Builders of ground-mounted solar farms need a bifacial photovoltaic module: one panel that turns the light on its front, and the light reflected from the ground onto its back, into direct current. They bolt it to two cross beams that run behind its full width, plug it in series with its neighbours, earth it and leave it outdoors for decades. Crews of two lift it. Farms choose by price per watt, so this is a low-cost product, made at 1,000,000 a year. Leaves, droppings and passing shadows must not stop a whole module. The racks, bolts and mating plugs already exist.

| Need | Target or limit |
|---|---|
| Front output, 1000 W/m², 25 °C | at least 520 W |
| Open-circuit voltage, 25 °C | at most 60 V |
| Short-circuit current, with a quarter added by rear light | at most 20 A |
| Output lost when one small patch is shaded | at most 40% |
| System voltage | 1500 V DC, double insulation |
| Live parts to the edge of the sealed panel | at least 10 mm |
| Outline, set by the racks | 2278 × 1134 × 30 mm, with everything on the back inside that depth |
| Mass | at most 40 kg |
| Bolts, in two lines 1094 mm apart | M8 at 1300 and 1040 mm centres, M6 at 400 mm; M4 earth lug |
| Test load, bolted at 1300 mm | 5400 Pa on the front, 2400 Pa on the rear |
| Leads | join modules side by side at 1160 mm pitch |
| Plugs, 4 mm locking type | female: barrel 8.0 × 22.5, step 9.2 × 4.5; male: sleeve 12, mouth 9.7 × 5, bore 8.1 × 23, pin 4.0 mm |
| Sealing of connections and mated plugs | IP68 |
| Service | −40 to 85 °C, sun, rain and snow, 30 years |

---

**Filling a fixed outline with cells**

The racks fix the area at 2.58 m², so output depends on how much of it is silicon. I start with 182 mm wafers. A 210 mm wafer would raise the current from 14.3 A to 14.3 × (210/182)² = 19.0 A. With a quarter more from rear light that is 23.8 A, over the 20 A limit.

I use the wafers cut in half. A half cell gives 7.15 A, and its wires are half as long, so loss in the cell wires falls to a quarter of that with whole cells. Six columns of 24 half cells, 182 × 91 mm, cover 92% of the outline. The gaps are 1.9 mm between cells, 2.5 mm between columns and 10 mm across the middle.

All 144 in series would give 104 V. I therefore put the upper half in parallel with the lower: 72 × 0.72 V = 52 V, at 14.3 A. The strings form three pairs of groups, each 24 cells in series, with a bypass diode across each pair. Shade on one cell then costs about a third of the voltage. Two diodes would put half the module at risk.

Sixteen 0.3 mm copper wires lead from the front of each cell to the rear of the next. Ribbons of 4 × 0.3 mm join the strings at the outer ends, and 6 × 0.3 mm ribbons collect the full current in the middle gap. The end ribbons come nearest to the glass edge, at 11.2 mm.

**Two thin panes**

A polymer rear sheet behind one 3.2 mm pane would save about 5 kg of glass. It would also let vapour through for 30 years and leave the cells off the middle plane, where bending strains them. Two equal panes with equal films keep the cells in the middle. At 3.2 mm each, the glass alone would weigh 41 kg; at 2 mm it is 2.270 × 1.128 × 0.004 × 2500 = 25.6 kg. Heat-strengthened 2 mm panes it is, with 0.5 mm films of clear EPDM.

Light that falls between cells would be lost, so the rear pane is bought with a white enamel grid fired onto its inner face. Its 166 × 78 mm windows admit the ground light. The grid laps behind the cells' edges, by 8 mm at the sides but only 1 mm along one long edge. It also hides about a fifth of each cell's rear, which I accept for the front output.

**Snow on a 30 mm frame**

The frame is 6061-T6 extrusion, anodised and mitred, with a 7.4 mm glass groove beside the front lip and one hollow chamber behind it. Only the long rails meet bolts, so only they get the 30 mm wide rear flange. Slots and drains are cut from the rear. The earth lug clamps onto anodised metal, so it needs a toothed washer that bites through to bare aluminium.

Snow puts 13,950 N on the front. If it all ran evenly into the long rails, the 489 mm overhang beyond each M8 bolt would see 3.06 N/mm × 489²/2 = 366 Nm. At the slot the section modulus is about 1110 mm³, so that is 330 MPa, above the alloy's yield of about 240 MPa. The cross beams hardly help. They lie 20.3 mm behind the glass, which bows onto them, but their push is in line with the bolts and has no lever arm about them. The panes themselves, at 40 MPa, take only 2 × 1128 × 2²/6 × 40 = 60,000 Nmm, or 60 of the two rails' 732 Nm. If the glass loads the short rails too, each brings 0.0054 × 1134²/8 = 868 N to either corner, and the moment grows to 868 × 489 + 0.0054 × 489³/6 = 530 Nm, or 477 MPa. The long rails must therefore become twice as strong. Even a solid rail of this outline would fall short, so they need a stronger alloy as well as more section, at a cost in aluminium; both have still to be worked out. With that share of the load the short rails would yield too: 2 × 868 × 1134/6 = 328 Nm on about 950 mm³ is 345 MPa, so they need about half as much strength again. This must be tested, and the rating belongs to the 1300 mm slots only.

Toothed 6063-T6 keys, sawn from an extrusion, are pressed into the chambers at the corners. A stake in the rail wall behind a tooth wedges each mitre shut. Screws would add parts and time at every corner.

Silicone holds the laminate in the groove. From 25 to −40 °C the long rail shrinks against the glass by 1139 × 14×10⁻⁶ × 65 = 1.04 mm at each end, and the short rail by 0.52 mm, so the corners slip by 1.16 mm. In a 6 mm groove the silicone would be 0.5 mm thick on each face, and would shear by more than twice its thickness. At 7.4 mm it is 1.2 mm thick and stretches to √(1.2² + 1.16²) = 1.67 mm. That is 39% more, and I specify a grade rated for ±50% movement.

Silicone changes shape but not volume, so it may not fill the groove's root. It wraps the glass edge 0.5 mm thick and leaves the rest empty. The glass has 1.2 mm of room at its sides, which leaves 0.7 mm for the 0.52 mm. At the ends that would be too little for 1.04 mm, so the panes are 2270 mm long and have 2.2 mm there. At the sides only 0.18 mm is left over for the tolerances of pane and rail; these must be added up, and the panes made narrower if they need more. They lap 7.5 mm into the long rails and 6.5 mm into the short ones. With 2 mm between cells the end ribbons would then lie just 10 mm from the glass edge, with nothing to spare; hence the 1.9 mm gaps.

**Getting the current out**

One central box would be cheaper to mould, but leads between neighbours would have to span about 700 mm more. Three small boxes each sit over a 12 mm hole in the rear glass, the outer two 367 mm from the middle. Ribbon tails rise through the holes and are folded flat onto 0.8 mm tinned copper terminals.

The diodes are bought, 50 A and 45 V, in a flat-tab package. Each blocks only about 17 V, but while bypassing it loses 0.32 V × 14.3 A = 4.6 W. The terminals have folded fins, and a window in the floor lets potting reach from the diode to the glass. At an estimated 13.8 K/W, the tab reaches about 150 °C in an 85 °C module, and about 165 °C with full rear light. The junction is rated to 200 °C, but the terminals rest on PBT posts, which bear only about 140 °C for long. The bodies need a plastic that stands more heat, or the terminals more cooling; neither is in the model yet.

Box bodies and cable clamps are moulded in PBT-GF30 V0 and lids in PC V0. The lid's loops snap over catches outside the wall, which therefore needs no snap openings. Small feet hold a 0.8 mm silicone bond under the floor. Silicone potting covers the terminals and stops 1 mm below the rim. It can't be reopened, so a failed diode means a new module.

**Plugs that stay shut**

The mating faces are given. The housings, gland nuts, pinch rings and retainers are moulded in PA6 V0. Pin and socket are cold-formed copper, tinned, and a beryllium copper spring in the socket presses six fingers on the pin. A silicone ring seals the cable, and an O-ring squeezed by about a quarter seals the mated pair. Two latch arms hook behind bridges and need a tool to release.

The live contacts sit 11 and 7 mm deep in their housings. That leaves 4.5 mm of overlap, or about 3.7 mm with both contacts pushed back and the latch's play taken up. The plugs can't break a live arc and are parted only with the inverter isolated.

**Order of assembly**

Cells and wires are soldered into strings, then to the ribbons. Glass, film, cells, slit film and enamelled glass are stacked, with the tails threaded through, and laminated under vacuum. Each groove gets a bead of silicone on both faces, the long rails go on, then the short rails with their keys, and the corners are staked. Each box gets its terminals and diode on the bench, and the outer two also a lead and plug. Each is then bonded over its tails, which are folded and soldered before potting and lidding.

**Check against the brief**

- Output: to be tested. 144 × 0.72 V × 7.15 A × an assumed fill factor of 0.79 = 585 W.
- Open circuit: met, 52 V.
- Current with rear light: met, 14.3 × 1.25 = 17.9 A.
- Shaded patch: missed where it straddles two pairs of groups. About half is then lost, or two thirds if it also spans the middle gap. Within one pair it costs about a third. Twelve diodes, one per column in each half, would hold it to a third everywhere, but need more housings, and ribbons along columns that stand only 2.5 mm apart, so room for them must still be found. Will the buyer pay for them or accept the loss?
- 1500 V and double insulation: to be tested.
- Live parts to edge: met, 11.2 mm at the end ribbons.
- Outline: met, 2278 × 1134 × 30 mm. Lids end 4.5 mm and plugs, with their leads laid flat, 1.1 mm inside the back. The new rails must not push them out of it.
- Mass: met, about 32 kg against 40. The rails are 3 kg of that, so even twice the metal would fit.
- Bolts and earth: met, with slots at 1300, 1040 and 400 mm, 1094 mm apart, and 4.2 mm earth holes. Whether the keys carry the earth from rail to rail, through the anodising, is to be tested.
- Snow, 5400 Pa: missed, with 330 to 477 MPa in the long rails and up to 345 MPa in the short ones, against 240. This is the weakest point, and to be tested with the new rails.
- Wind, 2400 Pa: to be tested. Even loading gives 146 MPa in the long rails, and 477 × 2400/5400 = 212 MPa if the short rails deliver their share at the corners. Each bolt also pulls on the 2.5 mm flange with 1550 N, and the flange's bending has yet to be calculated.
- Leads: met. Neighbouring clamps are 376 mm apart, and the two leads have 309 + 286 = 595 mm free.
- Plug faces: met, within 0.3 mm for draft, with six ribs that hold the bore to 8.1 mm.
- IP68: to be tested, with plugs mated.
- −40 to 85 °C for 30 years: to be tested, with the edge silicone in frost first. By the sum above it stretches by 39%, of the 50% it is rated for. The boxes' plastic must be settled before that.
- Price per watt: not costed. It must be, at 1,000,000 a year, once rails and diodes are settled.

The model that follows still has the slim 6061-T6 rails. I won't release it until they are redrawn and the boxes can bear their diodes' heat; its three diodes wait for the buyer's answer.

design.py (build123d, millimetres) builds the pieces and their assembly, and ends with product, the parts list, where each made piece names the folder of its shop programs. Its other words: joins: how the copies of a body hold; order: each copy with the way it comes from, and how far; stands: false if it is held, hung or bolted down; mounted: what a wall, door or bench holds; carries: the load of its use; yearly: how many are made in a year; spec: the ratings, loads, sizes and flows of such a product; tools: tool points with their payload; harnesses: wires and cables with their ends, holds and runs, cut to length. Part 1 of 2:

FILE: design.py
"""Bifacial double-glass PV module, 144 half cells, 585 W.

Pieces are drawn as the module lies face down: x across, y along, z toward the rear.
"""
from math import acos, cos, degrees, radians, sin, tan

from build123d import *


# Frame
LENGTH, WIDTH = 2278, 1134
DEPTH = 30
LIP_W, CHAMBER_W, FLANGE_W = 10.5, 10.5, 30
WALL, INNER_WALL, LIP_T, LEDGE_T, FLANGE_T, GROOVE, RAIL_R = 1.8, 1.4, 3.5, 1.6, 2.5, 7.4, 0.4
LIP_BEVEL, GUIDE_R, GUIDE_H = (1.5, 0.8), 0.8, 0.3  # two ribs in the chamber hold the keys level
CHAMBER_Z, FLANGE_Z, KEY_ROOM = LIP_T + GROOVE + LEDGE_T, DEPTH - FLANGE_T, CHAMBER_W - WALL - INNER_WALL
KEY_Z = (CHAMBER_Z + FLANGE_Z) / 2
NOTCH, NOTCH_DEEP, NOTCH_R = 37, FLANGE_T + 0.7, 3  # the flange is cut back at both ends
HOLE_Y = 20
SLOTS = [(400, 10, 7), (1040, 14, 9), (1300, 14, 9)]  # centres, length, width: M6 and M8 mounting bolts
EARTH_X, EARTH_D = (1020, 1040), 4.2  # M4 earth lug
DRAIN_IN, DRAIN_Y, DRAIN_L, DRAIN_W = 64, WALL + KEY_ROOM / 2, 8, 4
KEY_LEG, KEY_BACK, KEY_H, KEY_TIGHT = 31, 6.4, 14.2, 0.08
TEETH, TOOTH_PITCH, TOOTH_LAND = 4, 5.5, 0.4
STAKE_AT, STAKE_L, STAKE_W = KEY_LEG - 2 * TOOTH_PITCH, 4.7, 8  # behind the second tooth, onto the third

# Laminate
EDGE, END_EDGE, EDGE_SKIN = 3, 4, 0.5  # more room at the ends, where the long rails shrink most
GLASS_T, FILM_T, EXIT_D = 2, 0.5, 12
PANE_L, PANE_W = LENGTH - 2 * END_EDGE, WIDTH - 2 * EDGE
CELL_Z = LIP_T + GROOVE / 2
REAR_Z = CELL_Z + FILM_T + GLASS_T
CELL_W, CELL_H, CELL_CHAMFER = 182, 91, 7.5
CELL_T = 0.13
COLUMNS, ROWS, WIRES = 6, 12, 16
CELL_GAP, STRING_GAP, CENTRE_GAP = 1.9, 2.5, 10
ROW_PITCH, COLUMN_PITCH, WIRE_PITCH = CELL_H + CELL_GAP, CELL_W + STRING_GAP, CELL_W / WIRES
STRING_L = ROWS * ROW_PITCH - CELL_GAP
WIRE_D, WIRE_R, ON_CELL, ON_RIBBON = 0.3, 1, 86, 2.8
END_RIBBON_W, CENTRE_RIBBON_W = 4, 6
RIBBON_T, RIBBON_R, RIBBON_OVER, TAIL_X, SLIT_L, SLIT_W = 0.3, 0.5, 2, 3, 8, 1.5
RIBBON_REACH = (WIRES - 1) * WIRE_PITCH / 2 + RIBBON_OVER  # from the middle of a string
GRID_T = 0.05  # enamel, fired onto the rear pane's inner face
WINDOW_W, WINDOW_H, WINDOW_CHAMFER, CENTRE_BAR = 166, 78, 6, 34
EXIT_X = 367
EXITS = [-EXIT_X, 0, EXIT_X]

# Junction boxes: x = 0 over the ribbon exit, z = 0 under the floor
BOX_L, BOX_W, BOX_R, BOX_SHIFT, LID_R = 70, 25, 8, 10, 1.5
BOX_H, BOX_WALL, LID_T, DRAFT, POT_Z = 13, 1.6, 2, 1, 12
PORT_D, WELD_SLOT, HEAT_X, HEAT_WINDOW = 13, (34, 6.6), 23, (25, 15, 2)  # openings in the floor
BOND, FOOT_D, FEET = 0.8, 2.4, (56, 9)  # the feet keep the bond line open
BOX_Z = REAR_Z + BOND
LOOP_X, LOOP_W, LOOP_T, LOOP_L, LOOP_GAP, PLAY = 18, 10, 1.2, 8.5, 0.15, 0.2  # the lid's four loops
CATCH, CATCH_W, CATCH_H, BARB = 6.5, 5, 2, 0.7  # their catches outside the wall
LID_W = BOX_W + 2 * (LOOP_GAP + LOOP_T)
STRIP_T, STRIP_R, STRIP_Z, FIN_H = 0.8, 0.8, 6.3, 3.9  # terminals
PAD_X, PAD_END, STEP_X, PLATE_END, PLATE_Y, SPLIT_Y, CREEP = 4.5, 10, 23, 39.5, 8, 4, 2
OUTER_POSTS, INNER_POSTS = [(-7.2, -5.2), (-7.2, 5.2), (37, 3)], [(7.5, -5.2)]
POST_D, POST_HOLE, HEAD_D, HEAD_H, SUPPORT_D = 2, 2.3, 3.2, 0.8, 3.4
DIODE_SITES = [(29.5, 180), (16.5, 0), (29.5, 180)]  # x and turn in the plus, minus and middle box
DIODE_BODY, DIODE_TAB, DIODE_L = (10.2, 9.2, 4.5), 1.3, 15.2  # TO-263AB
LEG, LEG_PITCH, LEG_FOOT = (0.8, 0.5), 5.08, 2.5
CABLE_D, CORE_D, CORE_L, GRIP_D = 5.7, 2.6, 5, 5.1  # 4 mm2 PV cable
CABLE_Z = STRIP_Z - CORE_D / 2  # the core is welded under the outer terminal's pad
CLAMP_X, CLAMP_L, CLAMP_W, CLAMP_TOP, FLARE = BOX_SHIFT - BOX_L / 2, 4.5, 9, BOX_H - PLAY, 0.8

# Leads and plugs: z = 0 at the mating plane
LEAD_X, LEAD_R, PLUG_Y, PLUG_D = 436, 33, 311, 18.8
PLUG_Z = 19.5  # the plugs hang on their leads, between the glass and the back of the frame
BARREL_D, BARREL_L, STEP_D, STEP_L = 8, 22.5, 9.2, 4.5  # PV female, 4 mm locking type
SLEEVE_D, MOUTH_D, MOUTH_L, BORE_D, BORE_L, PIN_D = 12, 9.7, 5, 8.1, 23, 4  # PV male, 4 mm locking type
RING_BORE, RING_CORD, GLAND_D, GLAND_W = 7.5, 1.2, 8, 1.6  # O-ring and its groove
BORE_RIBS, BORE_RIB_R = 6, 0.5  # they hold the drafted bore to its size and keep the O-ring centred
ARM_X, ARM_ROOT, ARM_T, ARM_W, ARM_L, ARM_TIP = 8.2, 1.7, 1.3, 5.5, 14, 3.5  # x of the arms' backs
LATCH, LATCH_BARB, UNDERCUT, GUSSET = 10, 0.8, 12, 0.4
BRIDGE_W, BRIDGE_L, GUARD_X, GUARD_L, FUNNEL = 9, LATCH - 0.15, 10, ARM_L + 0.5, 0.7
PLUG_WALL, THREAD_D, THREAD_PITCH = 2, 14, 1.5
SOCKET_SEAT, PIN_SEAT = -PLUG_WALL, -BORE_L - PLUG_WALL  # the floors of the contacts' rooms
NUT_AT, THREAD_L, NUT_L, NUT_D, NUT_HOLE, NUT_NOSE = 14, 10, 19, 17.6, 6.9, 7  # behind the seat
NUT_RIBS, RIB_R, WEB_T = 8, 1, 1.5  # grips
NOTCHES, PAWL_Y, PAWL_L, PAWL_W, PAWL_H = 16, -0.5, 1.8, 1.8, 0.45  # the nut's ratchet
SEAL_AT, SEAL_D, SEAL_L, SEAL_LEAD, SEAL_SQUEEZE = 17, 10, 5.6, 2, 0.55
PINCH_D, PINCH_T, PINCH_BORE, CLAWS, CLAW_SLIT = 12, 1.5, 7.4, 6, 1
CLAW_L, CLAW_D, CLAW_TIP_D, CLAW_GRIP, CLAW_CLOSE, CONE = 5.7, 9.8, 7.2, 5.4, 0.4, 30
CLIP_D, CLIP_TIP_D, CLIP_GRIP, CLIP_SLIT, CLIP_TIGHT, CLIP_PLAY = 9, 7.5, 5.6, 1, 0.08, 0.3
CLIP_FLANGE_D, CLIP_SEAT, CLIP_BAND, CLIP_ROOT = 9.8, -15.5, -12.5, -11  # from the seat
COLLAR_D, COLLAR_L, LEAD_IN, CRIMP_D, CRIMP_BORE, CRIMP_L = 6.5, 2, 1.2, 4.4, 3, 8
PIN_LIP, SOCKET_LIP = 11, 7  # how deep the live contacts lie in their housings
PIN_NOSE, SOCKET_D, SOCKET_BORE, SOCKET_DEEP = 0.8, 5.9, 5.1, 7.3
PIN_L, SOCKET_L = -PIN_LIP - PIN_SEAT, BARREL_L - SOCKET_LIP - SOCKET_SEAT
BAND_T, BAND_R, BAND_AF, BAND_L = 0.25, 0.5, 4.15, 3
FINGER_W, FINGER_L, FINGER_GRIP, FINGER_TIP = 1.4, 3.5, 3.7, 0.6

LEAN = 0.1  # step of draft and play in small mouldings
LOW = (Align.CENTER, Align.CENTER, Align.MIN)
HIGH = (Align.CENTER, Align.CENTER, Align.MAX)


# ---- Frame

def rail_section(flange):
    """Glass groove under one chamber; the long rails add the rear flange."""
    rear = [(CHAMBER_W, FLANGE_Z), (FLANGE_W, FLANGE_Z), (FLANGE_W, DEPTH)] if flange else [(CHAMBER_W, DEPTH)]
    with BuildSketch() as section:
        Polygon((0, 0), (LIP_W - LIP_BEVEL[0], 0), (LIP_W, LIP_BEVEL[1]), (LIP_W, LIP_T), (WALL, LIP_T), (WALL, LIP_T + GROOVE),
                (CHAMBER_W, LIP_T + GROOVE), *rear, (0, DEPTH), align=None)
        fillet(section.vertices(), RAIL_R)
        with Locations((WALL + KEY_ROOM / 2, KEY_Z)):
            RectangleRounded(KEY_ROOM, FLANGE_Z - CHAMBER_Z, RAIL_R, mode=Mode.SUBTRACT)
            with GridLocations(0, FLANGE_Z - CHAMBER_Z + 2 * (GUIDE_R - GUIDE_H), 1, 2):
                Circle(GUIDE_R)
    return section.sketch


def mitred(section, length):
    with BuildPart() as bar:
        with BuildSketch(Plane.YZ):
            add(section)
        extrude(amount=length / 2, both=True)
        for end in (-1, 1):
            split(bisect_by=Plane((end * length / 2, 0, 0), z_dir=(-end, -1, 0)))
    return bar.part


def rail(length, flange, staked):
    bar = mitred(rail_section(flange), length)
    with BuildPart() as part:
        add(bar)
        with BuildSketch(Plane.XY.offset(DEPTH)):
            with Locations((0, DRAIN_Y)), GridLocations(length - 2 * DRAIN_IN, 0, 2, 1):
                SlotOverall(DRAIN_L, DRAIN_W)
            if flange:
                with Locations((0, HOLE_Y)):
                    for centres, long, wide in SLOTS:
                        with GridLocations(centres, 0, 2, 1):
                            SlotOverall(long, wide)
                    with Locations([(end * x, 0) for x in EARTH_X for end in (-1, 1)]):
                        Circle(EARTH_D / 2)
        extrude(amount=-NOTCH_DEEP, mode=Mode.SUBTRACT)
        if flange:
            with BuildSketch(Plane.XY.offset(DEPTH)) as notch:
                x = length / 2 - NOTCH
                Polygon((x, CHAMBER_W), (length / 2, CHAMBER_W), (x - FLANGE_W, CHAMBER_W + 2 * FLANGE_W),
                        (x - FLANGE_W, CHAMBER_W + FLANGE_W), align=None)
                fillet(notch.vertices().group_by(Axis.Y)[0].sort_by(Axis.X)[0], NOTCH_R)
                mirror(about=Plane.YZ)
            extrude(amount=-NOTCH_DEEP, mode=Mode.SUBTRACT)
        if staked:  # a punch shears the inner wall in behind a tooth of each key, and wedges the key
            x = length / 2 - WALL - STAKE_AT
            for y, mode in (CHAMBER_W - INNER_WALL, Mode.ADD), (CHAMBER_W, Mode.SUBTRACT):
                with BuildSketch(Plane.XY.offset(KEY_Z)):
                    Polygon((x, y), (x, y - KEY_ROOM + KEY_BACK), (x + STAKE_L, y), align=None)
                    mirror(about=Plane.YZ)
                extrude(amount=STAKE_W / 2, both=True, mode=mode)
    return part.part


def make_long_rail(staked=True):
    return rail(LENGTH, True, staked)


def make_short_rail(staked=True):
    return rail(WIDTH, False, staked)


def key_outline():
    """An angle whose saw teeth bite into the chambers' inner walls."""
    tip = KEY_ROOM + KEY_TIGHT
    leg = [(KEY_LEG - 2, 0), (KEY_LEG, 1), (KEY_LEG, KEY_BACK)]
    for n in range(1, TEETH + 1):
        x = KEY_LEG - n * TOOTH_PITCH
        leg += [(x + TOOTH_LAND, tip), (x, tip), (x, KEY_BACK)]
    return [(1, 0), *leg, (KEY_BACK, KEY_BACK), *[(y, x) for x, y in reversed(leg)], (0, 1)]


def make_corner_key():
    with BuildPart() as part:
        with BuildSketch():
            Polygon(*key_outline(), align=None)
        extrude(amount=KEY_H / 2, both=True)
    return part.part


def edge_seal(length, edge):
    """The silicone round the laminate's edge. It leaves the groove's root empty, so that the rail can shrink."""
    start = edge - EDGE_SKIN
    with BuildSketch() as section:
        with Locations((start, CELL_Z)):
            Rectangle(LIP_W - RAIL_R - start, GROOVE, align=(Align.MIN, Align.CENTER))
        fillet(section.vertices().group_by(Axis.X)[0], RAIL_R)
        with Locations((edge, CELL_Z)):
            Rectangle(LIP_W, 2 * (GLASS_T + FILM_T), align=(Align.MIN, Align.CENTER), mode=Mode.SUBTRACT)
    return mitred(section.sketch, length)


def make_long_seal():
    return edge_seal(LENGTH, EDGE)


def make_short_seal():
    return edge_seal(WIDTH, END_EDGE)


# ---- Laminate

# Column, half, and the way along y in which the string's voltage rises
STRINGS = [(column, half, half if column % 2 else -half) for column in range(COLUMNS) for half in (1, -1)]
COLUMN_X = [(column - (COLUMNS - 1) / 2) * COLUMN_PITCH for column in range(COLUMNS)]
WIRE_X = [(n - (WIRES - 1) / 2) * WIRE_PITCH for n in range(WIRES)]
WINDOWS = [(COLUMN_X[column], half * ((CENTRE_BAR + WINDOW_H) / 2 + row * ROW_PITCH), way)
           for column, half, way in STRINGS for row in range(ROWS)]
SLITS = [(x + side * TAIL_X, 0) for x in EXITS for side in (-1, 1)]


def wafer(w, h, corner, way=1):
    """Half a wafer: the two corners at its minus end are chamfered."""
    side = [(w / 2 - corner, -h / 2), (w / 2, corner - h / 2), (w / 2, h / 2)]
    return [(way * x, way * y) for x, y in side + [(-x, y) for x, y in reversed(side)]]


def make_half_cell():
    with BuildPart() as part:
        with BuildSketch():
            Polygon(*wafer(CELL_W, CELL_H, CELL_CHAMFER), align=None)
        extrude(amount=CELL_T / 2, both=True)
    return part.part


def make_front_glass():
    with BuildPart() as part:
        Box(PANE_W, PANE_L, GLASS_T, align=LOW)
    return part.part


def make_rear_glass():
    with BuildPart() as part:
        Box(PANE_W, PANE_L, GLASS_T, align=LOW)
        with Locations([(x, 0) for x in EXITS]):
            Hole(EXIT_D / 2)
    return part.part


# The films melt round cells, wires and ribbons in the laminator, and are drawn flat, as cut
def make_front_film():
    with BuildPart() as part:
        Box(PANE_W, PANE_L, FILM_T, align=LOW)
    return part.part


def make_rear_film():
    with BuildPart() as part:
        with BuildSketch():
            Rectangle(PANE_W, PANE_L)
            with Locations(SLITS):
                SlotOverall(SLIT_L, SLIT_W, rotation=90, mode=Mode.SUBTRACT)
        extrude(amount=FILM_T)
    return part.part


def make_reflector_grid():
    """The rear pane's enamel: it throws the light that falls between the cells back onto them."""
    with BuildPart() as part:
        with BuildSketch():
            Rectangle(PANE_W, PANE_L)
            for way in (1, -1):
                with Locations([(x, y) for x, y, turned in WINDOWS if turned == way]):
                    Polygon(*wafer(WINDOW_W, WINDOW_H, WINDOW_CHAMFER, way), align=None, mode=Mode.SUBTRACT)
            with Locations([(x, 0) for x in EXITS]):
                Circle(EXIT_D / 2, mode=Mode.SUBTRACT)
        extrude(amount=GRID_T)
    return part.part


# Wires lie this far off the cells' middle plane; all meet the bus ribbons on their front face
WIRE_Z = (CELL_T + WIRE_D) / 2
RIBBON_Z = CELL_Z - WIRE_Z + (WIRE_D + RIBBON_T) / 2
JOG_ANGLE = degrees(acos(1 - WIRE_Z / WIRE_R))
JOG = WIRE_R * sin(radians(JOG_ANGLE))  # half the length of the S-bend
WIRE_START = -ON_CELL - CELL_GAP / 2


def wire(lap):
    """From one face of a cell through the gap at y = 0, and so far on at the height of the other face."""
    with BuildPart() as part:
        with BuildLine(Plane.YZ):
            Line((WIRE_START, -WIRE_Z), (-JOG, -WIRE_Z))
            first = TangentArc((-JOG, -WIRE_Z), (0, 0), tangent=(1, 0))
            TangentArc(first @ 1, (JOG, WIRE_Z), tangent=first % 1)
            Line((JOG, WIRE_Z), (CELL_GAP / 2 + lap, WIRE_Z))
        with BuildSketch(Plane((0, WIRE_START, -WIRE_Z), z_dir=(0, 1, 0))):
            Circle(WIRE_D / 2)
        sweep()
    return part.part


def make_cell_wire():
    return wire(ON_CELL)


def make_end_wire():
    return wire(ON_RIBBON)


def make_straight_wire():
    with BuildPart() as part:
        with BuildSketch(Plane((0, WIRE_START, -WIRE_Z), z_dir=(0, 1, 0))):
            Circle(WIRE_D / 2)
        extrude(amount=ON_CELL + CELL_GAP + ON_RIBBON)
    return part.part


END_RIBBON_L = round(COLUMN_PITCH + 2 * RIBBON_REACH)
LINK_L, LEAD_RIBBON_L = EXIT_X - 2 * TAIL_X, round(COLUMN_X[-1] + RIBBON_REACH - EXIT_X - TAIL_X)
FOLD_H, FOLD_L = BOX_Z + STRIP_Z + STRIP_T + RIBBON_T / 2 - RIBBON_Z, PAD_END - TAIL_X - 0.5
TAIL_H = round(FOLD_H + FOLD_L - RIBBON_R * (2 - radians(90)), 1)  # before it is folded


def make_end_ribbon():
    with BuildPart() as part:
        Box(END_RIBBON_L, END_RIBBON_W, RIBBON_T)
    return part.part


def centre_ribbon(length, tails, folded):
    """Each tail rises through the rear glass and its box, and is then folded flat onto its terminal's pad."""
    tail = [(FOLD_L, FOLD_H), (0, FOLD_H), (0, 0)] if folded else [(0, TAIL_H), (0, 0)]
    far = [(length - x, z) for x, z in reversed(tail)] if tails == 2 else [(length, 0)]
    with BuildPart() as part:
        with BuildLine(Plane.XZ):
            FilletPolyline(*tail, *far, radius=RIBBON_R)
        with BuildSketch(Plane((tail[0][0], 0, tail[0][1]), x_dir=(0, 1, 0), z_dir=(1, 0, 0) if folded else (0, 0, 1))):
            Rectangle(CENTRE_RIBBON_W, RIBBON_T)
        sweep()
    return part.part


def make_link_ribbon(folded=True):
    return centre_ribbon(LINK_L, 2, folded)


def make_lead_ribbon(folded=True):
    return centre_ribbon(LEAD_RIBBON_L, 1, folded)


# ---- Junction boxes

def tub(inset):
    """The box's drafted outside, or with an inset its room."""
    with BuildPart() as part:
        with BuildSketch(Plane.XY.offset(BOX_H)), Locations((BOX_SHIFT, 0)):
            RectangleRounded(BOX_L - 2 * inset, BOX_W - 2 * inset, BOX_R - inset)
        extrude(amount=inset - BOX_H, taper=DRAFT)
        if inset:
            fillet(part.edges().group_by(Axis.Z)[0], inset / 2)
    return part.part


def clamp_gap():
    """The notch in the end wall, which the cable clamp fills."""
    top = CLAMP_W / 2 + (BOX_H - CABLE_Z) * sin(radians(DRAFT))
    return [(-CLAMP_W / 2, CABLE_Z), (CLAMP_W / 2, CABLE_Z), (top, BOX_H), (-top, BOX_H)]


def cable_way():
    """Between saddle and clamp: a flared mouth for the lead to bend in, then a land that bites into the jacket."""
    return Pos(CLAMP_X, 0, CABLE_Z) * Rot(0, 90, 0) * turned(
        [(0, 0), (GRIP_D + 2 * FLARE, 0), (GRIP_D, BOX_WALL), (GRIP_D, CLAMP_L - FLARE), (CABLE_D, CLAMP_L), (0, CLAMP_L)])


def floor_openings():
    """For the ribbon tails, for the electrode under the lead's weld, and for potting between diode and glass."""
    with BuildSketch() as openings:
        SlotOverall(*WELD_SLOT)
        split(bisect_by=Plane.YZ, keep=Keep.BOTTOM)
        Circle(PORT_D / 2)
        with Locations((HEAT_X, 0)):
            RectangleRounded(*HEAT_WINDOW)
    return openings.sketch


def make_middle_box(staked=True):
    outside, room, openings = tub(0), tub(BOX_WALL), floor_openings()
    catch_z, root, tip = BOX_H - CATCH, BOX_W / 2 - PLAY, BOX_W / 2 + BARB
    with BuildPart() as part:
        add(outside)
        add(room, mode=Mode.SUBTRACT)
        extrude(openings, amount=BOX_WALL, mode=Mode.SUBTRACT)
        with BuildSketch(Plane.XY.offset(STRIP_Z)), Locations(OUTER_POSTS + INNER_POSTS):
            Circle(SUPPORT_D / 2 - LEAN)
        extrude(amount=BOX_WALL - STRIP_Z, taper=-DRAFT)
        with Locations([(x, y, STRIP_Z) for x, y in OUTER_POSTS + INNER_POSTS]):
            Cylinder(POST_D / 2, STRIP_T + HEAD_H * (1 if staked else (HEAD_D / POST_D) ** 2), align=LOW)
            if staked:
                with Locations((0, 0, STRIP_T)):
                    Cylinder(HEAD_D / 2, HEAD_H, align=LOW)
        with BuildSketch(Plane.YZ.offset(BOX_SHIFT - LOOP_X), Plane.YZ.offset(BOX_SHIFT + LOOP_X)):
            Polygon((root, catch_z), (tip, catch_z), (tip, catch_z + 2 * PLAY), (root, catch_z + CATCH_H), align=None)
            mirror(about=Plane.YZ)
        extrude(amount=CATCH_W / 2, both=True)
        with Locations((BOX_SHIFT, 0)), GridLocations(*FEET, 2, 2):
            Cylinder(FOOT_D / 2, BOND, align=HIGH)
    return part.part


def make_outer_box(staked=True):
    """The middle box with a saddle for the lead."""
    body, way = make_middle_box(staked), cable_way()
    with BuildPart() as part:
        add(body)
        with BuildSketch(Plane.XY.offset(BOX_WALL)), Locations((CLAMP_X + CLAMP_L / 2 + BOX_WALL / 4, 0)):
            Rectangle(CLAMP_L - BOX_WALL / 2, CLAMP_W)
        extrude(amount=CABLE_Z - BOX_WALL, taper=DRAFT)
        with BuildSketch(Plane.YZ.offset(CLAMP_X)):
            Polygon(*clamp_gap(), align=None)
        extrude(amount=CLAMP_L, mode=Mode.SUBTRACT)
        add(way, mode=Mode.SUBTRACT)
    return part.part


def make_cable_clamp():
    way = cable_way()
    with BuildPart() as part:
        with BuildSketch(Plane.YZ.offset(CLAMP_X)):
            Polygon(*clamp_gap(), align=None)
        extrude(amount=BOX_WALL)
        with BuildSketch(Plane.YZ.offset(CLAMP_X + BOX_WALL)), Locations((0, CABLE_Z)):
            Circle(CLAMP_W / 2)
        extrude(amount=CLAMP_L - BOX_WALL, taper=DRAFT)
        add(way, mode=Mode.SUBTRACT)
        split(bisect_by=Plane.XY.offset(CABLE_Z))
        split(bisect_by=Plane.XY.offset(CLAMP_TOP), keep=Keep.BOTTOM)
    return part.part


def make_box_seal():
    """The silicone that bonds a box's whole floor to the glass and dams its potting."""
    openings = floor_openings()
    with BuildPart() as part:
        with BuildSketch():
            with Locations((BOX_SHIFT, 0)):
                RectangleRounded(BOX_L - BOND, BOX_W - BOND, BOX_R - BOND / 2)
                with GridLocations(*FEET, 2, 2):
                    Circle(FOOT_D / 2, mode=Mode.SUBTRACT)
            add(openings, mode=Mode.SUBTRACT)
        extrude(amount=-BOND)
    return part.part


LOOP_Y = BOX_W / 2 + LOOP_GAP
LOOP_BACK = [(LOOP_Y, 0), (LOOP_Y + LOOP_L * tan(radians(DRAFT)), -LOOP_L)]


def make_lid():
    """Its loops snap over the catches outside the box, so that the wall has no opening."""
    with BuildPart() as part:
        with BuildSketch():
            RectangleRounded(BOX_L, LID_W, BOX_R + (LID_W - BOX_W) / 2)
        extrude(amount=LID_T, taper=DRAFT)
        fillet(part.edges().group_by(Axis.Z)[-1], LID_R)
        with BuildSketch(Plane.YZ.offset(-LOOP_X), Plane.YZ.offset(LOOP_X)):
            Polygon(*LOOP_BACK, (LID_W / 2, -LOOP_L), (LID_W / 2, 0), align=None)
            mirror(about=Plane.YZ)
        extrude(amount=LOOP_W / 2, both=True)
        with Locations((0, 0, -CATCH - PLAY)), GridLocations(2 * LOOP_X, 0, 2, 1):
            Box(CATCH_W + 2 * PLAY, LID_W, CATCH_H + 2 * PLAY, align=LOW, mode=Mode.SUBTRACT)
    return part.part


# The terminals' plates: a pad for the ribbon tail, a wide land for a diode's tab, and a narrow one for a diode's legs
WIDE, NARROW = SPLIT_Y - CREEP / 2, SPLIT_Y + CREEP / 2
OUTER_PLATE = [(-PAD_END, -PLATE_Y), (-PAD_X, -PLATE_Y), (-PAD_X, NARROW), (STEP_X + CREEP / 2, NARROW),
               (STEP_X + CREEP / 2, -WIDE), (PLATE_END, -WIDE), (PLATE_END, PLATE_Y), (-PAD_END, PLATE_Y)]
INNER_PLATE = [(PAD_X, -PLATE_Y), (PLATE_END, -PLATE_Y), (PLATE_END, -NARROW), (STEP_X - CREEP / 2, -NARROW),
               (STEP_X - CREEP / 2, WIDE), (PAD_X, WIDE)]


def terminal(plate, posts, side):
    """One long edge is folded down as a cooling fin."""
    left, r = plate[0][0], STRIP_R + STRIP_T
    with BuildPart() as part:
        with BuildSketch():
            Polygon(*plate, align=None)
            with Locations(posts):
                Circle(POST_HOLE / 2, mode=Mode.SUBTRACT)
        extrude(amount=STRIP_T)
        with BuildSketch(Plane(((left + PLATE_END) / 2, side * PLATE_Y, -STRIP_R), x_dir=(0, side, 0), z_dir=(side, 0, 0))):
            Circle(r)
            Circle(STRIP_R, mode=Mode.SUBTRACT)
            Rectangle(r, r, align=Align.MIN, mode=Mode.INTERSECT)
            with Locations((STRIP_R, 0)):
                Rectangle(STRIP_T, FIN_H - STRIP_R, align=(Align.MIN, Align.MAX))
        extrude(amount=(PLATE_END - left) / 2, both=True)
    return part.part


def make_outer_terminal():
    return terminal(OUTER_PLATE, OUTER_POSTS, 1)


def make_inner_terminal():
    return terminal(INNER_PLATE, INNER_POSTS, -1)


def make_diode():
    """TO-263AB: the cathode's tab toward +y, the anode's two legs toward -y."""
    (wide, long, high), (leg_w, leg_t) = DIODE_BODY, LEG
    root, toe = DIODE_L / 2 - DIODE_TAB - long, -DIODE_L / 2
    heel, knee = toe + LEG_FOOT, high / 2
    with BuildPart() as part:
        with Locations((0, root + long / 2)):
            Box(*DIODE_BODY, align=LOW)
        with Locations((0, (DIODE_L - DIODE_TAB) / 2)):
            Box(wide, DIODE_TAB, DIODE_TAB, align=LOW)
        with BuildSketch(Plane.YZ.offset(-LEG_PITCH / 2), Plane.YZ.offset(LEG_PITCH / 2)):
            Polygon((toe, 0), (heel, 0), (heel, knee), (root, knee), (root, knee + leg_t), (heel - leg_t, knee + leg_t),
                    (heel - leg_t, leg_t), (toe, leg_t), align=None)
        extrude(amount=leg_w / 2, both=True)
    return part.part


DIODES = [Pos(x, 0, STRIP_Z) * Rot(0, 0, turn) * Rot(180, 0, 0) for x, turn in DIODE_SITES]  # under the terminals


def potting(diode_at, body, clamp=None):
    """Fills the hole in the glass, the floor's openings and the box, to 1 under its rim."""
    room, openings = tub(BOX_WALL), floor_openings()
    strips = [Pos(0, 0, STRIP_Z) * strip for strip in (make_outer_terminal(), make_inner_terminal())]
    diode = diode_at * make_diode()
    with BuildPart() as part:
        add(room)
        split(bisect_by=Plane.XY.offset(POT_Z), keep=Keep.BOTTOM)
        extrude(openings.moved(Pos(0, 0, -BOND)), amount=BOND + BOX_WALL)
        Cylinder(EXIT_D / 2, BOND + GLASS_T, align=HIGH)
        with Locations((0, 0, STRIP_Z + STRIP_T)):
            with GridLocations(2 * TAIL_X, 0, 2, 1):
                Box(RIBBON_T + PLAY, CENTRE_RIBBON_W, FOLD_H, align=HIGH, mode=Mode.SUBTRACT)
            with GridLocations(2 * TAIL_X + FOLD_L, 0, 2, 1):
                Box(FOLD_L + RIBBON_T + PLAY, CENTRE_RIBBON_W, RIBBON_T + PLAY, align=LOW, mode=Mode.SUBTRACT)
        for embedded in (body, *strips, diode):
            add(embedded, mode=Mode.SUBTRACT)
        with Locations([(x, y, STRIP_Z) for x, y in OUTER_POSTS + INNER_POSTS]):
            Cylinder(POST_HOLE / 2, STRIP_T, align=LOW, mode=Mode.SUBTRACT)
        if clamp:
            add(clamp, mode=Mode.SUBTRACT)
            with BuildSketch(Plane.YZ.offset(CLAMP_X)), Locations((0, CABLE_Z)):
                Circle(CABLE_D / 2)
            extrude(amount=-PAD_END - CLAMP_X, mode=Mode.SUBTRACT)
            with Locations((CORE_L / 2 - PAD_END, 0, CABLE_Z)):
                Box(CORE_L, CORE_D, CORE_D, mode=Mode.SUBTRACT)
    return part.part


def make_plus_potting():
    return potting(DIODES[0], make_outer_box(), make_cable_clamp())


def make_minus_potting():
    return potting(DIODES[1], make_outer_box(), make_cable_clamp())


def make_middle_potting():
    return potting(DIODES[2], make_middle_box())


# ---- Plugs

def turned(profile):
    """A solid of revolution from (diameter, z) points."""
    with BuildPart() as part:
        with BuildSketch(Plane.XZ):
            Polygon(*[(d / 2, z) for d, z in profile], align=None)
        revolve(axis=Axis.Z)
    return part.part


def housing_rear(seat):
    """Both housings' cable end: the outside from the seat back, and the bore from the end forward."""
    stop, end, bore = seat - NUT_AT, seat - NUT_AT - THREAD_L, CLIP_D - CLIP_TIGHT
    outside = [(SLEEVE_D, stop + PLUG_WALL), (PLUG_D, stop + PLUG_WALL - LEAN), (PLUG_D, stop), (THREAD_D, stop),
               (THREAD_D, end)]
    inside = [(SEAL_D + 2 * LEAN, end), (SEAL_D, seat + CLIP_SEAT), (bore, seat + CLIP_SEAT),
              (bore, seat + CLIP_BAND), (bore - 3 * LEAN, seat)]
    return outside, inside


def socket_bore():
    front = SOCKET_SEAT + SOCKET_L
    return housing_rear(SOCKET_SEAT)[1] + [(SOCKET_D + 5 * LEAN, SOCKET_SEAT), (SOCKET_D + 2 * LEAN, front),
                                           (PIN_D + 3 * LEAN, front), (PIN_D + 7 * LEAN, BARREL_L)]


def pin_bore():
    return housing_rear(PIN_SEAT)[1] + [(PIN_D + 2 * LEAN, PIN_SEAT), (PIN_D + 2 * LEAN, -BORE_L), (BORE_D, -BORE_L),
                                        (BORE_D + 3 * LEAN, -MOUTH_L), (MOUTH_D, -MOUTH_L), (MOUTH_D + LEAN, -0.7), (MOUTH_D + 0.7, 0)]


def ratchet(count, turn=0, play=0):
    """Saw teeth where the nut meets its flange: they let it tighten, and stop it coming undone."""
    root = THREAD_D / 2 + PLAY - 5 * play
    with BuildPart() as part:
        with BuildSketch(*[Plane.YZ.rotated((0, 0, turn + n * 360 / count)).offset(root) for n in range(count)]):
            Polygon((PAWL_Y - PAWL_L, -NUT_AT), (PAWL_Y, -NUT_AT - PAWL_H - play), (PAWL_Y, -NUT_AT), align=None)
        extrude(amount=PAWL_W + 12 * play)
    return part.part


def make_socket_housing():
    """PV female: barrel, O-ring step and two latch arms, with pointed tips and undercut barbs."""
    near, far = (STEP_L - GLAND_W) / 2, (STEP_L + GLAND_W) / 2
    body = turned([(BARREL_D - 1, BARREL_L), (BARREL_D - LEAN, BARREL_L - 0.5), (BARREL_D, STEP_L), (STEP_D, STEP_L), (STEP_D, far),
                   (GLAND_D, far), (GLAND_D, near), (STEP_D, near), (STEP_D, 0), (PLUG_D, 0), (PLUG_D, LEAN - PLUG_WALL),
                   (SLEEVE_D, -PLUG_WALL), *housing_rear(SOCKET_SEAT)[0], *socket_bore()])
    pawls = Pos(0, 0, SOCKET_SEAT) * ratchet(2, 90)
    root, barb, crest = ARM_X - ARM_ROOT, ARM_X + LATCH_BARB, LATCH + 1
    with BuildPart() as part:
        with BuildSketch(Plane.XZ):
            Polygon((root - 2 * GUSSET, -GUSSET), (ARM_X, -GUSSET), (ARM_X, LATCH + LATCH_BARB * tan(radians(UNDERCUT))),
                    (barb, LATCH), (barb, crest), (ARM_X - PLAY, ARM_L), (ARM_X - ARM_T + GUSSET, ARM_L), (ARM_X - ARM_T, crest),
                    (root, GUSSET), align=None)
            mirror(about=Plane.YZ)
        extrude(amount=ARM_W / 2, both=True)
        with BuildSketch(Plane.YZ):
            Polygon((ARM_W / 2, crest), (ARM_W / 2, ARM_L), (ARM_TIP / 2, ARM_L), align=None)
            mirror(about=Plane.YZ)
        extrude(amount=PLUG_D / 2, both=True, mode=Mode.SUBTRACT)
        add([body, pawls])
        with Locations((0, 0, -PLUG_WALL / 2)), GridLocations(PLUG_D / 2 + SLEEVE_D / 2 - 1, 0, 2, 1):
            Box((PLUG_D - SLEEVE_D) / 2, WEB_T, NUT_AT, align=HIGH)
    return part.part


CHANNEL_X, CHANNEL_W = ARM_X + PLAY, ARM_W + 3 * PLAY


def channels():
    """The ways that the latch arms take under the bridges, with funnels at their mouths."""
    with BuildPart() as part:
        with BuildSketch():
            Rectangle(2 * CHANNEL_X, CHANNEL_W)
        extrude(amount=-BRIDGE_L, taper=DRAFT * 0.6)
        with BuildSketch():
            Rectangle(2 * CHANNEL_X + FUNNEL, CHANNEL_W + 2 * FUNNEL)
        extrude(amount=-PLUG_WALL * 3 / 4, taper=CONE)
    return part.part


def make_pin_housing():
    """PV male: a sleeve round the pin, a collar that lets the latch arms in only under their two bridges, and cheeks that keep fingers off their tips."""
    outside = [(SLEEVE_D - 2 * LEAN, 0), (SLEEVE_D, -BRIDGE_L), *housing_rear(PIN_SEAT)[0]]
    collar = turned([(0, 0), (PLUG_D, 0), (PLUG_D, LEAN - PLUG_WALL), (0, -PLUG_WALL - 2 * LEAN)])
    body, ways, pawls = turned(outside + pin_bore()), channels(), Pos(0, 0, PIN_SEAT) * ratchet(2)
    edge = CHANNEL_X - LEAN
    with BuildPart() as part:
        with BuildSketch(Plane.YZ), Locations((0, -GUARD_L / 2)):
            Rectangle(BRIDGE_W, GUARD_L)
        extrude(amount=GUARD_X, both=True, taper=DRAFT)
        with BuildSketch(Plane.YZ), Locations((0, -BRIDGE_L - GUARD_L / 2)):
            Rectangle(CHANNEL_W - 2 * LEAN, GUARD_L)
        extrude(amount=GUARD_X, both=True, taper=-DRAFT * 0.6, mode=Mode.SUBTRACT)
        with BuildSketch(Plane.XZ):
            Polygon((edge, -BRIDGE_L), (GUARD_X, -BRIDGE_L), (GUARD_X, (GUARD_X - edge) * tan(radians(UNDERCUT)) - BRIDGE_L), align=None)
            mirror(about=Plane.YZ)
        extrude(amount=CHANNEL_W / 2 - LEAN, both=True, mode=Mode.SUBTRACT)
        add(collar)
        Cylinder(SLEEVE_D / 2 - 2 * LEAN, GUARD_L, align=HIGH, mode=Mode.SUBTRACT)
        add(ways, mode=Mode.SUBTRACT)
        add([body, pawls])
        with BuildSketch(Plane.XY.offset(-MOUTH_L)), PolarLocations(BORE_D / 2 + BORE_RIB_R, BORE_RIBS):
            Circle(BORE_RIB_R)
        extrude(amount=MOUTH_L - BORE_L)
    return part.part


# Nut, pinch ring, seal, retainer and contacts: z = 0 at the seat
PINCH_AT = -NUT_AT - THREAD_L
CLAW_ROOT, CLAW_TIP = PINCH_AT - PINCH_T, PINCH_AT - PINCH_T - CLAW_L
CLIP_TIP = -COLLAR_L - CLIP_PLAY
CLIP_BORE = [(COLLAR_D + 5 * LEAN, -SEAL_AT), (COLLAR_D + 3 * LEAN, CLIP_ROOT), (COLLAR_D - 2 * LEAN, CLIP_TIP - 3), (CLIP_GRIP, CLIP_TIP)]


def on_cone(d, close=0):
    """The point at this diameter on the claws' backs, or on the nut's cone that closes them."""
    return d, CLAW_TIP + (d + close - CLAW_TIP_D) / 2 / tan(radians(CONE))


NUT_BORE = [(THREAD_D, -NUT_AT), (THREAD_D, CLAW_ROOT - PLAY), on_cone(PINCH_D, CLAW_CLOSE), on_cone(NUT_HOLE, CLAW_CLOSE)]
PINCH_INSIDE = [(PINCH_BORE, PINCH_AT), (PINCH_BORE - 4 * LEAN, CLAW_TIP + 2), (CLAW_GRIP, CLAW_TIP + 0.6), (CLAW_GRIP, CLAW_TIP)]


def make_gland_nut():
    end = -NUT_AT - NUT_L
    outline = turned([(0, -NUT_AT), (PLUG_D + 1, -NUT_AT), (PLUG_D + 1, end + NUT_NOSE), (CLAW_D + 1, end), (0, end)])
    bore, notches = turned([(0, -NUT_AT), *NUT_BORE, (NUT_HOLE + 2 * LEAN, end), (0, end)]), ratchet(NOTCHES, play=LEAN)
    with BuildPart() as part:
        with BuildSketch(Plane.XY.offset(-NUT_AT)):
            Circle(NUT_D / 2)
            with PolarLocations(PLUG_D / 2 - RIB_R, NUT_RIBS):
                Circle(RIB_R)
        extrude(amount=-NUT_L, taper=DRAFT)
        add(outline, mode=Mode.INTERSECT)
        add([bore, notches], mode=Mode.SUBTRACT)
    return part.part


def make_pinch_ring():
    """Shuts the seal in. Its claws are drawn free: the nut's cone closes them by a further 0.4, into the jacket."""
    sleeve = turned([(CLAW_TIP_D, CLAW_TIP), on_cone(CLAW_D - 6 * LEAN), (CLAW_D, CLAW_ROOT), (PINCH_D - LEAN, CLAW_ROOT),
                     (PINCH_D, PINCH_AT), *PINCH_INSIDE])
    with BuildPart() as part:
        add(sleeve)
        for turn in range(0, 180, 360 // CLAWS):
            with BuildSketch(Plane.XY.offset(CLAW_ROOT)):
                Rectangle(PINCH_D, CLAW_SLIT, rotation=turn)
            extrude(amount=-CLAW_L, taper=-DRAFT, mode=Mode.SUBTRACT)
    return part.part


def make_cable_seal():
    """Drawn free: its crest is squeezed a fifth between the jacket and the housing's bore, and both ends lead in."""
    ends, crest = (-SEAL_AT, -SEAL_AT - SEAL_L), (-SEAL_AT - SEAL_LEAD, -SEAL_AT - SEAL_L + SEAL_LEAD)
    outside = [(SEAL_D - SEAL_SQUEEZE, ends[0]), *[(SEAL_D + SEAL_SQUEEZE, z) for z in crest], (SEAL_D - SEAL_SQUEEZE, ends[1])]
    return turned(outside + [(SEAL_D + CABLE_D - d, z) for d, z in reversed(outside)])


def make_retainer():
    """Four fingers open over the contact's collar and close behind it; its band is pressed into the housing, up to the flange."""
    sleeve = turned([(CLIP_TIP_D, CLIP_TIP), (CLIP_D - 5 * LEAN, CLIP_BAND + 0.5), (CLIP_D, CLIP_BAND), (CLIP_D, CLIP_SEAT),
                     (CLIP_FLANGE_D, CLIP_SEAT), (CLIP_FLANGE_D, -SEAL_AT), *CLIP_BORE])
    with BuildPart() as part:
        add(sleeve)
        with BuildSketch(Plane.XY.offset(CLIP_ROOT)):
            Rectangle(2 * CLIP_D, CLIP_SLIT)
            Rectangle(CLIP_SLIT, 2 * CLIP_D)
        extrude(amount=CLIP_TIP - CLIP_ROOT, taper=-DRAFT, mode=Mode.SUBTRACT)
    return part.part


CRIMP_END = -COLLAR_L - CRIMP_L  # the barrels are drawn round, as before crimping
CONTACT_REAR = [(SOCKET_D, 0), (COLLAR_D, -LEAD_IN), (COLLAR_D, -COLLAR_L), (CRIMP_D, -COLLAR_L), (CRIMP_D, CRIMP_END),
                (CRIMP_BORE, CRIMP_END), (CRIMP_BORE, -COLLAR_L - 1), (0, -COLLAR_L - 1)]
PIN = [(0, PIN_L), (PIN_D - PIN_NOSE, PIN_L), (PIN_D, PIN_L - PIN_NOSE), (PIN_D, 0), *CONTACT_REAR]
SOCKET = [(0, SOCKET_L - SOCKET_DEEP), (SOCKET_BORE, SOCKET_L - SOCKET_DEEP), (SOCKET_BORE, SOCKET_L), (SOCKET_D, SOCKET_L),
          *CONTACT_REAR]


def make_pin():
    return turned(PIN)


def make_socket():
    return turned(SOCKET)


def make_barrel_spring():
    """A hexagon, open at one corner, bears in the socket; six fingers with flared tips, drawn free, press on the 4 mm pin."""
    flat = BAND_AF / 2
    finger = [(flat, BAND_L), (FINGER_GRIP / 2, BAND_L + FINGER_L), (PIN_D / 2, BAND_L + FINGER_L + FINGER_TIP)]
    with BuildPart() as part:
        with BuildSketch():
            with BuildSketch() as outside:
                RegularPolygon(flat + BAND_T, 6, major_radius=False)
                fillet(outside.vertices(), BAND_R + BAND_T)
            offset(amount=-BAND_T, mode=Mode.SUBTRACT)
            with Locations(((flat - BAND_R) / cos(radians(30)) + 1, 0)):
                RegularPolygon(1, 3, rotation=180, mode=Mode.SUBTRACT)
        extrude(amount=BAND_L)
        with BuildSketch(*[Plane.XZ.rotated((0, 0, turn)) for turn in range(30, 360, 60)]):
            Polygon(*[(r + BAND_T, z) for r, z in finger], *reversed(finger), align=None)
        extrude(amount=FINGER_W / 2, both=True)
    return part.part


def make_o_ring():
    with BuildPart() as part:
        Torus((RING_BORE + RING_CORD) / 2, RING_CORD / 2)
    return part.part


# ---- Places

UPRIGHT = Plane((0, 0, LENGTH / 2), x_dir=(-1, 0, 0), z_dir=(0, 1, 0)).location


def place(x, y, z, turn=0):
    return UPRIGHT * Pos(x, y, z) * Rot(0, 0, turn)


def point(where, x=0, y=0, z=0):
    return [round(v, 3) for v in (where * Pos(x, y, z)).position]

LONG_SIDES = [place(-WIDTH / 2, 0, 0, -90), place(WIDTH / 2, 0, 0, 90)]
SHORT_SIDES = [place(0, -LENGTH / 2, 0), place(0, LENGTH / 2, 0, 180)]
KEYS = [side * Pos(end * (WIDTH / 2 - WALL), WALL, KEY_Z) * Rot(0, 0, 45 + 45 * end)
        for side in SHORT_SIDES for end in (-1, 1)]
STRING_AT = [place(COLUMN_X[column], half * (CENTRE_GAP + STRING_L) / 2, CELL_Z, 90 - 90 * way) for column, half, way in STRINGS]
CELLS = [at * Pos(0, (row - (ROWS - 1) / 2) * ROW_PITCH) for at in STRING_AT for row in range(ROWS)]
CELL_WIRES = [at * Pos(x, (gap + 1 - ROWS / 2) * ROW_PITCH) for at in STRING_AT for gap in range(ROWS - 1) for x in WIRE_X]
END_WIRES, STRAIGHT_WIRES = [[at * Rot(flip, 0, 0) * Pos(x, ROWS * ROW_PITCH / 2) for at in STRING_AT for x in WIRE_X] for flip in (180, 0)]
END_RIBBONS = [place(pair * 2 * COLUMN_PITCH, half * ((CENTRE_GAP + END_RIBBON_W) / 2 + STRING_L + CELL_GAP), RIBBON_Z)
               for pair in (-1, 0, 1) for half in (1, -1)]
BOXES = [place(EXITS[0], 0, BOX_Z), place(EXITS[2], 0, BOX_Z, 180), place(EXITS[1], 0, BOX_Z)]  # plus, minus, middle
# The minus lead mirrors the plus lead
PLUS, MINUS = [place(side * LEAD_X, PLUG_Y, PLUG_Z) * Rot(-90, 0, 0) for side in (-1, 1)]
SEATS = [PLUS * Pos(0, 0, SOCKET_SEAT), MINUS * Pos(0, 0, PIN_SEAT)]
HELD = [seat * Pos(0, 0, -CLIP_PLAY) for seat in SEATS]  # the contacts, back on their retainers' fingers

if __name__ == "__main__":
    long_rail, short_rail, key = make_long_rail(), make_short_rail(), make_corner_key()
    long_seal, short_seal = make_long_seal(), make_short_seal()
    cell, cell_wire, end_wire, straight_wire = make_half_cell(), make_cell_wire(), make_end_wire(), make_straight_wire()
    end_ribbon, link_ribbon, lead_ribbon = make_end_ribbon(), make_link_ribbon(), make_lead_ribbon()
    outer_box, clamp, lid, box_seal = make_outer_box(), make_cable_clamp(), make_lid(), make_box_seal()
    outer_terminal, inner_terminal, diode = make_outer_terminal(), make_inner_terminal(), make_diode()
    nut, pinch_ring, seal, retainer = make_gland_nut(), make_pinch_ring(), make_cable_seal(), make_retainer()
    assembly = Compound(children=[
        *[at * long_rail for at in LONG_SIDES],  # Long rail
        *[at * short_rail for at in SHORT_SIDES],  # Short rail
        *[at * key for at in KEYS],  # Corner key
        *[at * long_seal for at in LONG_SIDES],  # Long seal
        *[at * short_seal for at in SHORT_SIDES],  # Short seal
        place(0, 0, CELL_Z - FILM_T - GLASS_T) * make_front_glass(),  # Front glass-1
        place(0, 0, CELL_Z - FILM_T) * make_front_film(),  # Front film-1
        *[at * cell for at in CELLS],  # Half cell
        *[at * cell_wire for at in CELL_WIRES],  # Cell wire
        *[at * end_wire for at in END_WIRES],  # End wire
        *[at * straight_wire for at in STRAIGHT_WIRES],  # Straight wire
        *[at * end_ribbon for at in END_RIBBONS],  # End ribbon
        *[place(x + TAIL_X, 0, RIBBON_Z) * link_ribbon for x in EXITS[:2]],  # Link ribbon
        *[at * Pos(-TAIL_X, 0, RIBBON_Z - BOX_Z) * Rot(0, 0, 180) * lead_ribbon for at in BOXES[:2]],  # Lead ribbon
        place(0, 0, CELL_Z) * make_rear_film(),  # Rear film-1
        place(0, 0, CELL_Z + FILM_T - GRID_T) * make_reflector_grid(),  # Reflector grid-1
        place(0, 0, CELL_Z + FILM_T) * make_rear_glass(),  # Rear glass-1
        *[at * outer_box for at in BOXES[:2]],  # Outer box
        BOXES[2] * make_middle_box(),  # Middle box-1
        *[at * Pos(0, 0, STRIP_Z) * outer_terminal for at in BOXES],  # Outer terminal
        *[at * Pos(0, 0, STRIP_Z) * inner_terminal for at in BOXES],  # Inner terminal
        *[at * site * diode for at, site in zip(BOXES, DIODES)],  # Bypass diode
        *[at * clamp for at in BOXES[:2]],  # Cable clamp
        *[at * box_seal for at in BOXES],  # Box seal
        BOXES[0] * make_plus_potting(),  # Plus potting-1
        BOXES[1] * make_minus_potting(),  # Minus potting-1
        BOXES[2] * make_middle_potting(),  # Middle potting-1
        *[at * Pos(BOX_SHIFT, 0, BOX_H) * lid for at in BOXES],  # Lid
        PLUS * make_socket_housing(),  # Socket housing-1
        PLUS * Pos(0, 0, STEP_L / 2) * make_o_ring(),  # O-ring-1
        HELD[0] * make_socket(),  # Socket-1
        HELD[0] * Pos(0, 0, SOCKET_L - SOCKET_DEEP) * make_barrel_spring(),  # Barrel spring-1
        MINUS * make_pin_housing(),  # Pin housing-1
        HELD[1] * make_pin(),  # Pin-1
        *[at * retainer for at in SEATS],  # Retainer
        *[at * seal for at in SEATS],  # Cable seal
        *[at * pinch_ring for at in SEATS],  # Pinch ring
        *[at * nut for at in SEATS],  # Gland nut
    ])


# ---- Circuit, joins and order

def cell_name(string, row):
    return f"Half cell-{string * ROWS + row + 1}"


def wire_names(piece, bunch):
    return [f"{piece}-{bunch * WIRES + n + 1}" for n in range(WIRES)]


def made(name, material, finish, **more):
    return {name: {"folder": name.lower().replace(" ", "_"), "material": material, "finish": finish, **more}}


def thread(male, seat):
    return [{"male": male, "d": THREAD_D, "pitch": THREAD_PITCH,
             "from": [0, 0, seat - NUT_AT], "to": [0, 0, seat - NUT_AT - THREAD_L]}]


def put(*copies, way=(0, 1, 0), travel=40):
    return {"put": list(copies), "from": way, "travel": travel}


EVERY = range(len(STRINGS))
CENTRE_RIBBONS = ["Lead ribbon-1", "Link ribbon-1", "Link ribbon-2", "Lead ribbon-2"]  # from plus to minus
RIBBONS = CENTRE_RIBBONS + [f"End ribbon-{n + 1}" for n in range(len(END_RIBBONS))]
BODIES, POTS = ["Outer box-1", "Outer box-2", "Middle box-1"], ["Plus potting-1", "Minus potting-1", "Middle potting-1"]
TAILS = [("Lead ribbon-1", "Link ribbon-1"), ("Lead ribbon-2", "Link ribbon-2"), ("Link ribbon-1", "Link ribbon-2")]
PLUGS = [("Socket housing-1", "Socket-1"), ("Pin housing-1", "Pin-1")]
CONTACTS = ["@socket", "Pin-1"]  # crimped onto the leads, then pushed into their plugs
SHORT_CIRCUIT = 14.3  # amps
REAR_PANE = "heat-strengthened solar glass 2270 x 1128 x 2, three holes, with fired white enamel grid"
UP, DOWN = (0, 0, 1), (0, 0, -1)

joins = [["Front glass-1", "Front film-1", "glue"], ["Front film-1", "Rear film-1", "glue"], ["Rear film-1", "Rear glass-1", "glue"],
         ["Rear film-1", "Reflector grid-1", "glue"]]
for s, (column, half, way) in enumerate(STRINGS):
    ends = [CENTRE_RIBBONS[(column + 1) // 2], f"End ribbon-{column // 2 * 2 + s % 2 + 1}"][::way * half]
    joins += [[cell_name(s, row), film, "glue"] for row in range(ROWS) for film in ("Front film-1", "Rear film-1")]
    joins += [[name, cell_name(s, gap + n), "solder"]
              for gap in range(ROWS - 1) for name in wire_names("Cell wire", s * (ROWS - 1) + gap) for n in (0, 1)]
    joins += [[name, to, "solder"] for end, piece in enumerate(("End wire", "Straight wire")) for name in wire_names(piece, s)
              for to in (cell_name(s, end * (ROWS - 1)), ends[end])]
# Seals and potting are dispensed wet, and cure onto frame, glass and boxes
joins += [[f"{side} seal-{n}", to, "glue"] for side in ("Long", "Short") for n in (1, 2)
          for to in (f"{side} rail-{n}", "Front glass-1", "Rear glass-1")]
joins += [[to, f"Corner key-{n}", how] for n, (short, long) in enumerate([(1, 1), (1, 2), (2, 2), (2, 1)], 1)
          for to in (f"Short rail-{short}", f"Long rail-{long}") for how in ("press", "stake")]
for n, (body, pot, tails) in enumerate(zip(BODIES, POTS, TAILS), 1):
    joins += [[silicone, to, "glue"] for silicone in (f"Box seal-{n}", pot) for to in (body, "Rear glass-1")]
    joins += [[f"Lid-{n}", body, "snap"]]
    for strip, tail in zip((f"Outer terminal-{n}", f"Inner terminal-{n}"), tails):
        joins += [[body, strip, "stake"], [f"Bypass diode-{n}", strip, "solder"], [tail, strip, "solder"]]
for n, (housing, contact) in enumerate(PLUGS, 1):
    joins += [[f"Cable clamp-{n}", f"Outer box-{n}", "weld"],
              [f"Retainer-{n}", housing, "press"], [contact, f"Retainer-{n}", "snap"],
              [f"Cable seal-{n}", housing, "press"], [f"Pinch ring-{n}", f"Gland nut-{n}", "clamp"]]
joins += [["Barrel spring-1", "Socket-1", "press"],  # it springs open against the bore
          ["O-ring-1", "Socket housing-1", "snap"]]  # stretched into its groove

stringing = [put(*[name for s in EVERY for name in wire_names("Straight wire", s)])]
for row in reversed(range(ROWS)):
    stringing += [put(*[cell_name(s, row) for s in EVERY])]
    if row:
        stringing += [put(*[name for s in EVERY for name in wire_names("Cell wire", s * (ROWS - 1) + row - 1)])]
stringing += [put(*[name for s in EVERY for name in wire_names("End wire", s)]), put(*RIBBONS)]

order = [{"group": "cells", "steps": stringing}, {"put": ["Front glass-1"]}, put("Front film-1"), put("@cells"),
         put("Rear film-1"), put("Rear glass-1", "Reflector grid-1")]
for side, n, way in ("Long", 1, (1, 0, 0)), ("Long", 2, (-1, 0, 0)), ("Short", 1, DOWN), ("Short", 2, UP):
    keys = [put(f"Corner key-{2 * n - 1 + k}", way=((-1) ** (n + k + 1), 0, 0)) for k in (0, 1) if side == "Short"]
    order += [{"group": f"{side} side {n}", "steps": [{"put": [f"{side} rail-{n}"]}, *keys,
                                                      {"put": [f"{side} seal-{n}"], "in_place": "poured"}]},
              put(f"@{side} side {n}", way=way, travel=60)]
order += [{"group": "socket", "steps": [{"put": ["Socket-1"]}, put("Barrel spring-1", way=UP)]}]
for n, (housing, _) in enumerate(PLUGS, 1):
    order += [{"group": f"plug {n}", "steps": [{"put": [housing]}, *[put("O-ring-1", way=UP)] * (n == 1), put(f"Retainer-{n}", way=DOWN)]}]
# Nut, pinch ring and seal wait on the lead from before it is crimped, and follow the contact into its housing
for n, (body, contact) in enumerate(zip(BODIES, CONTACTS + [None]), 1):
    gland = [put(f"{piece}-{n}", way=DOWN) for piece in ("Cable seal", "Pinch ring", "Gland nut")]
    wiring = [put(contact), put(f"Cable clamp-{n}"), put(f"@plug {n}", way=UP, travel=70), *gland] if contact else []
    order += [{"group": f"diode {n}", "steps": [{"put": [f"Outer terminal-{n}", f"Inner terminal-{n}"]}, put(f"Bypass diode-{n}", way=(0, -1, 0))]},
              {"group": f"box {n}", "steps": [{"put": [body]}, put(f"@diode {n}"), *wiring]},
              {"put": [f"Box seal-{n}"], "in_place": "poured"}, put(f"@box {n}")]
order += [{"put": POTS, "in_place": "poured"}, put("Lid-1", "Lid-2", "Lid-3")]
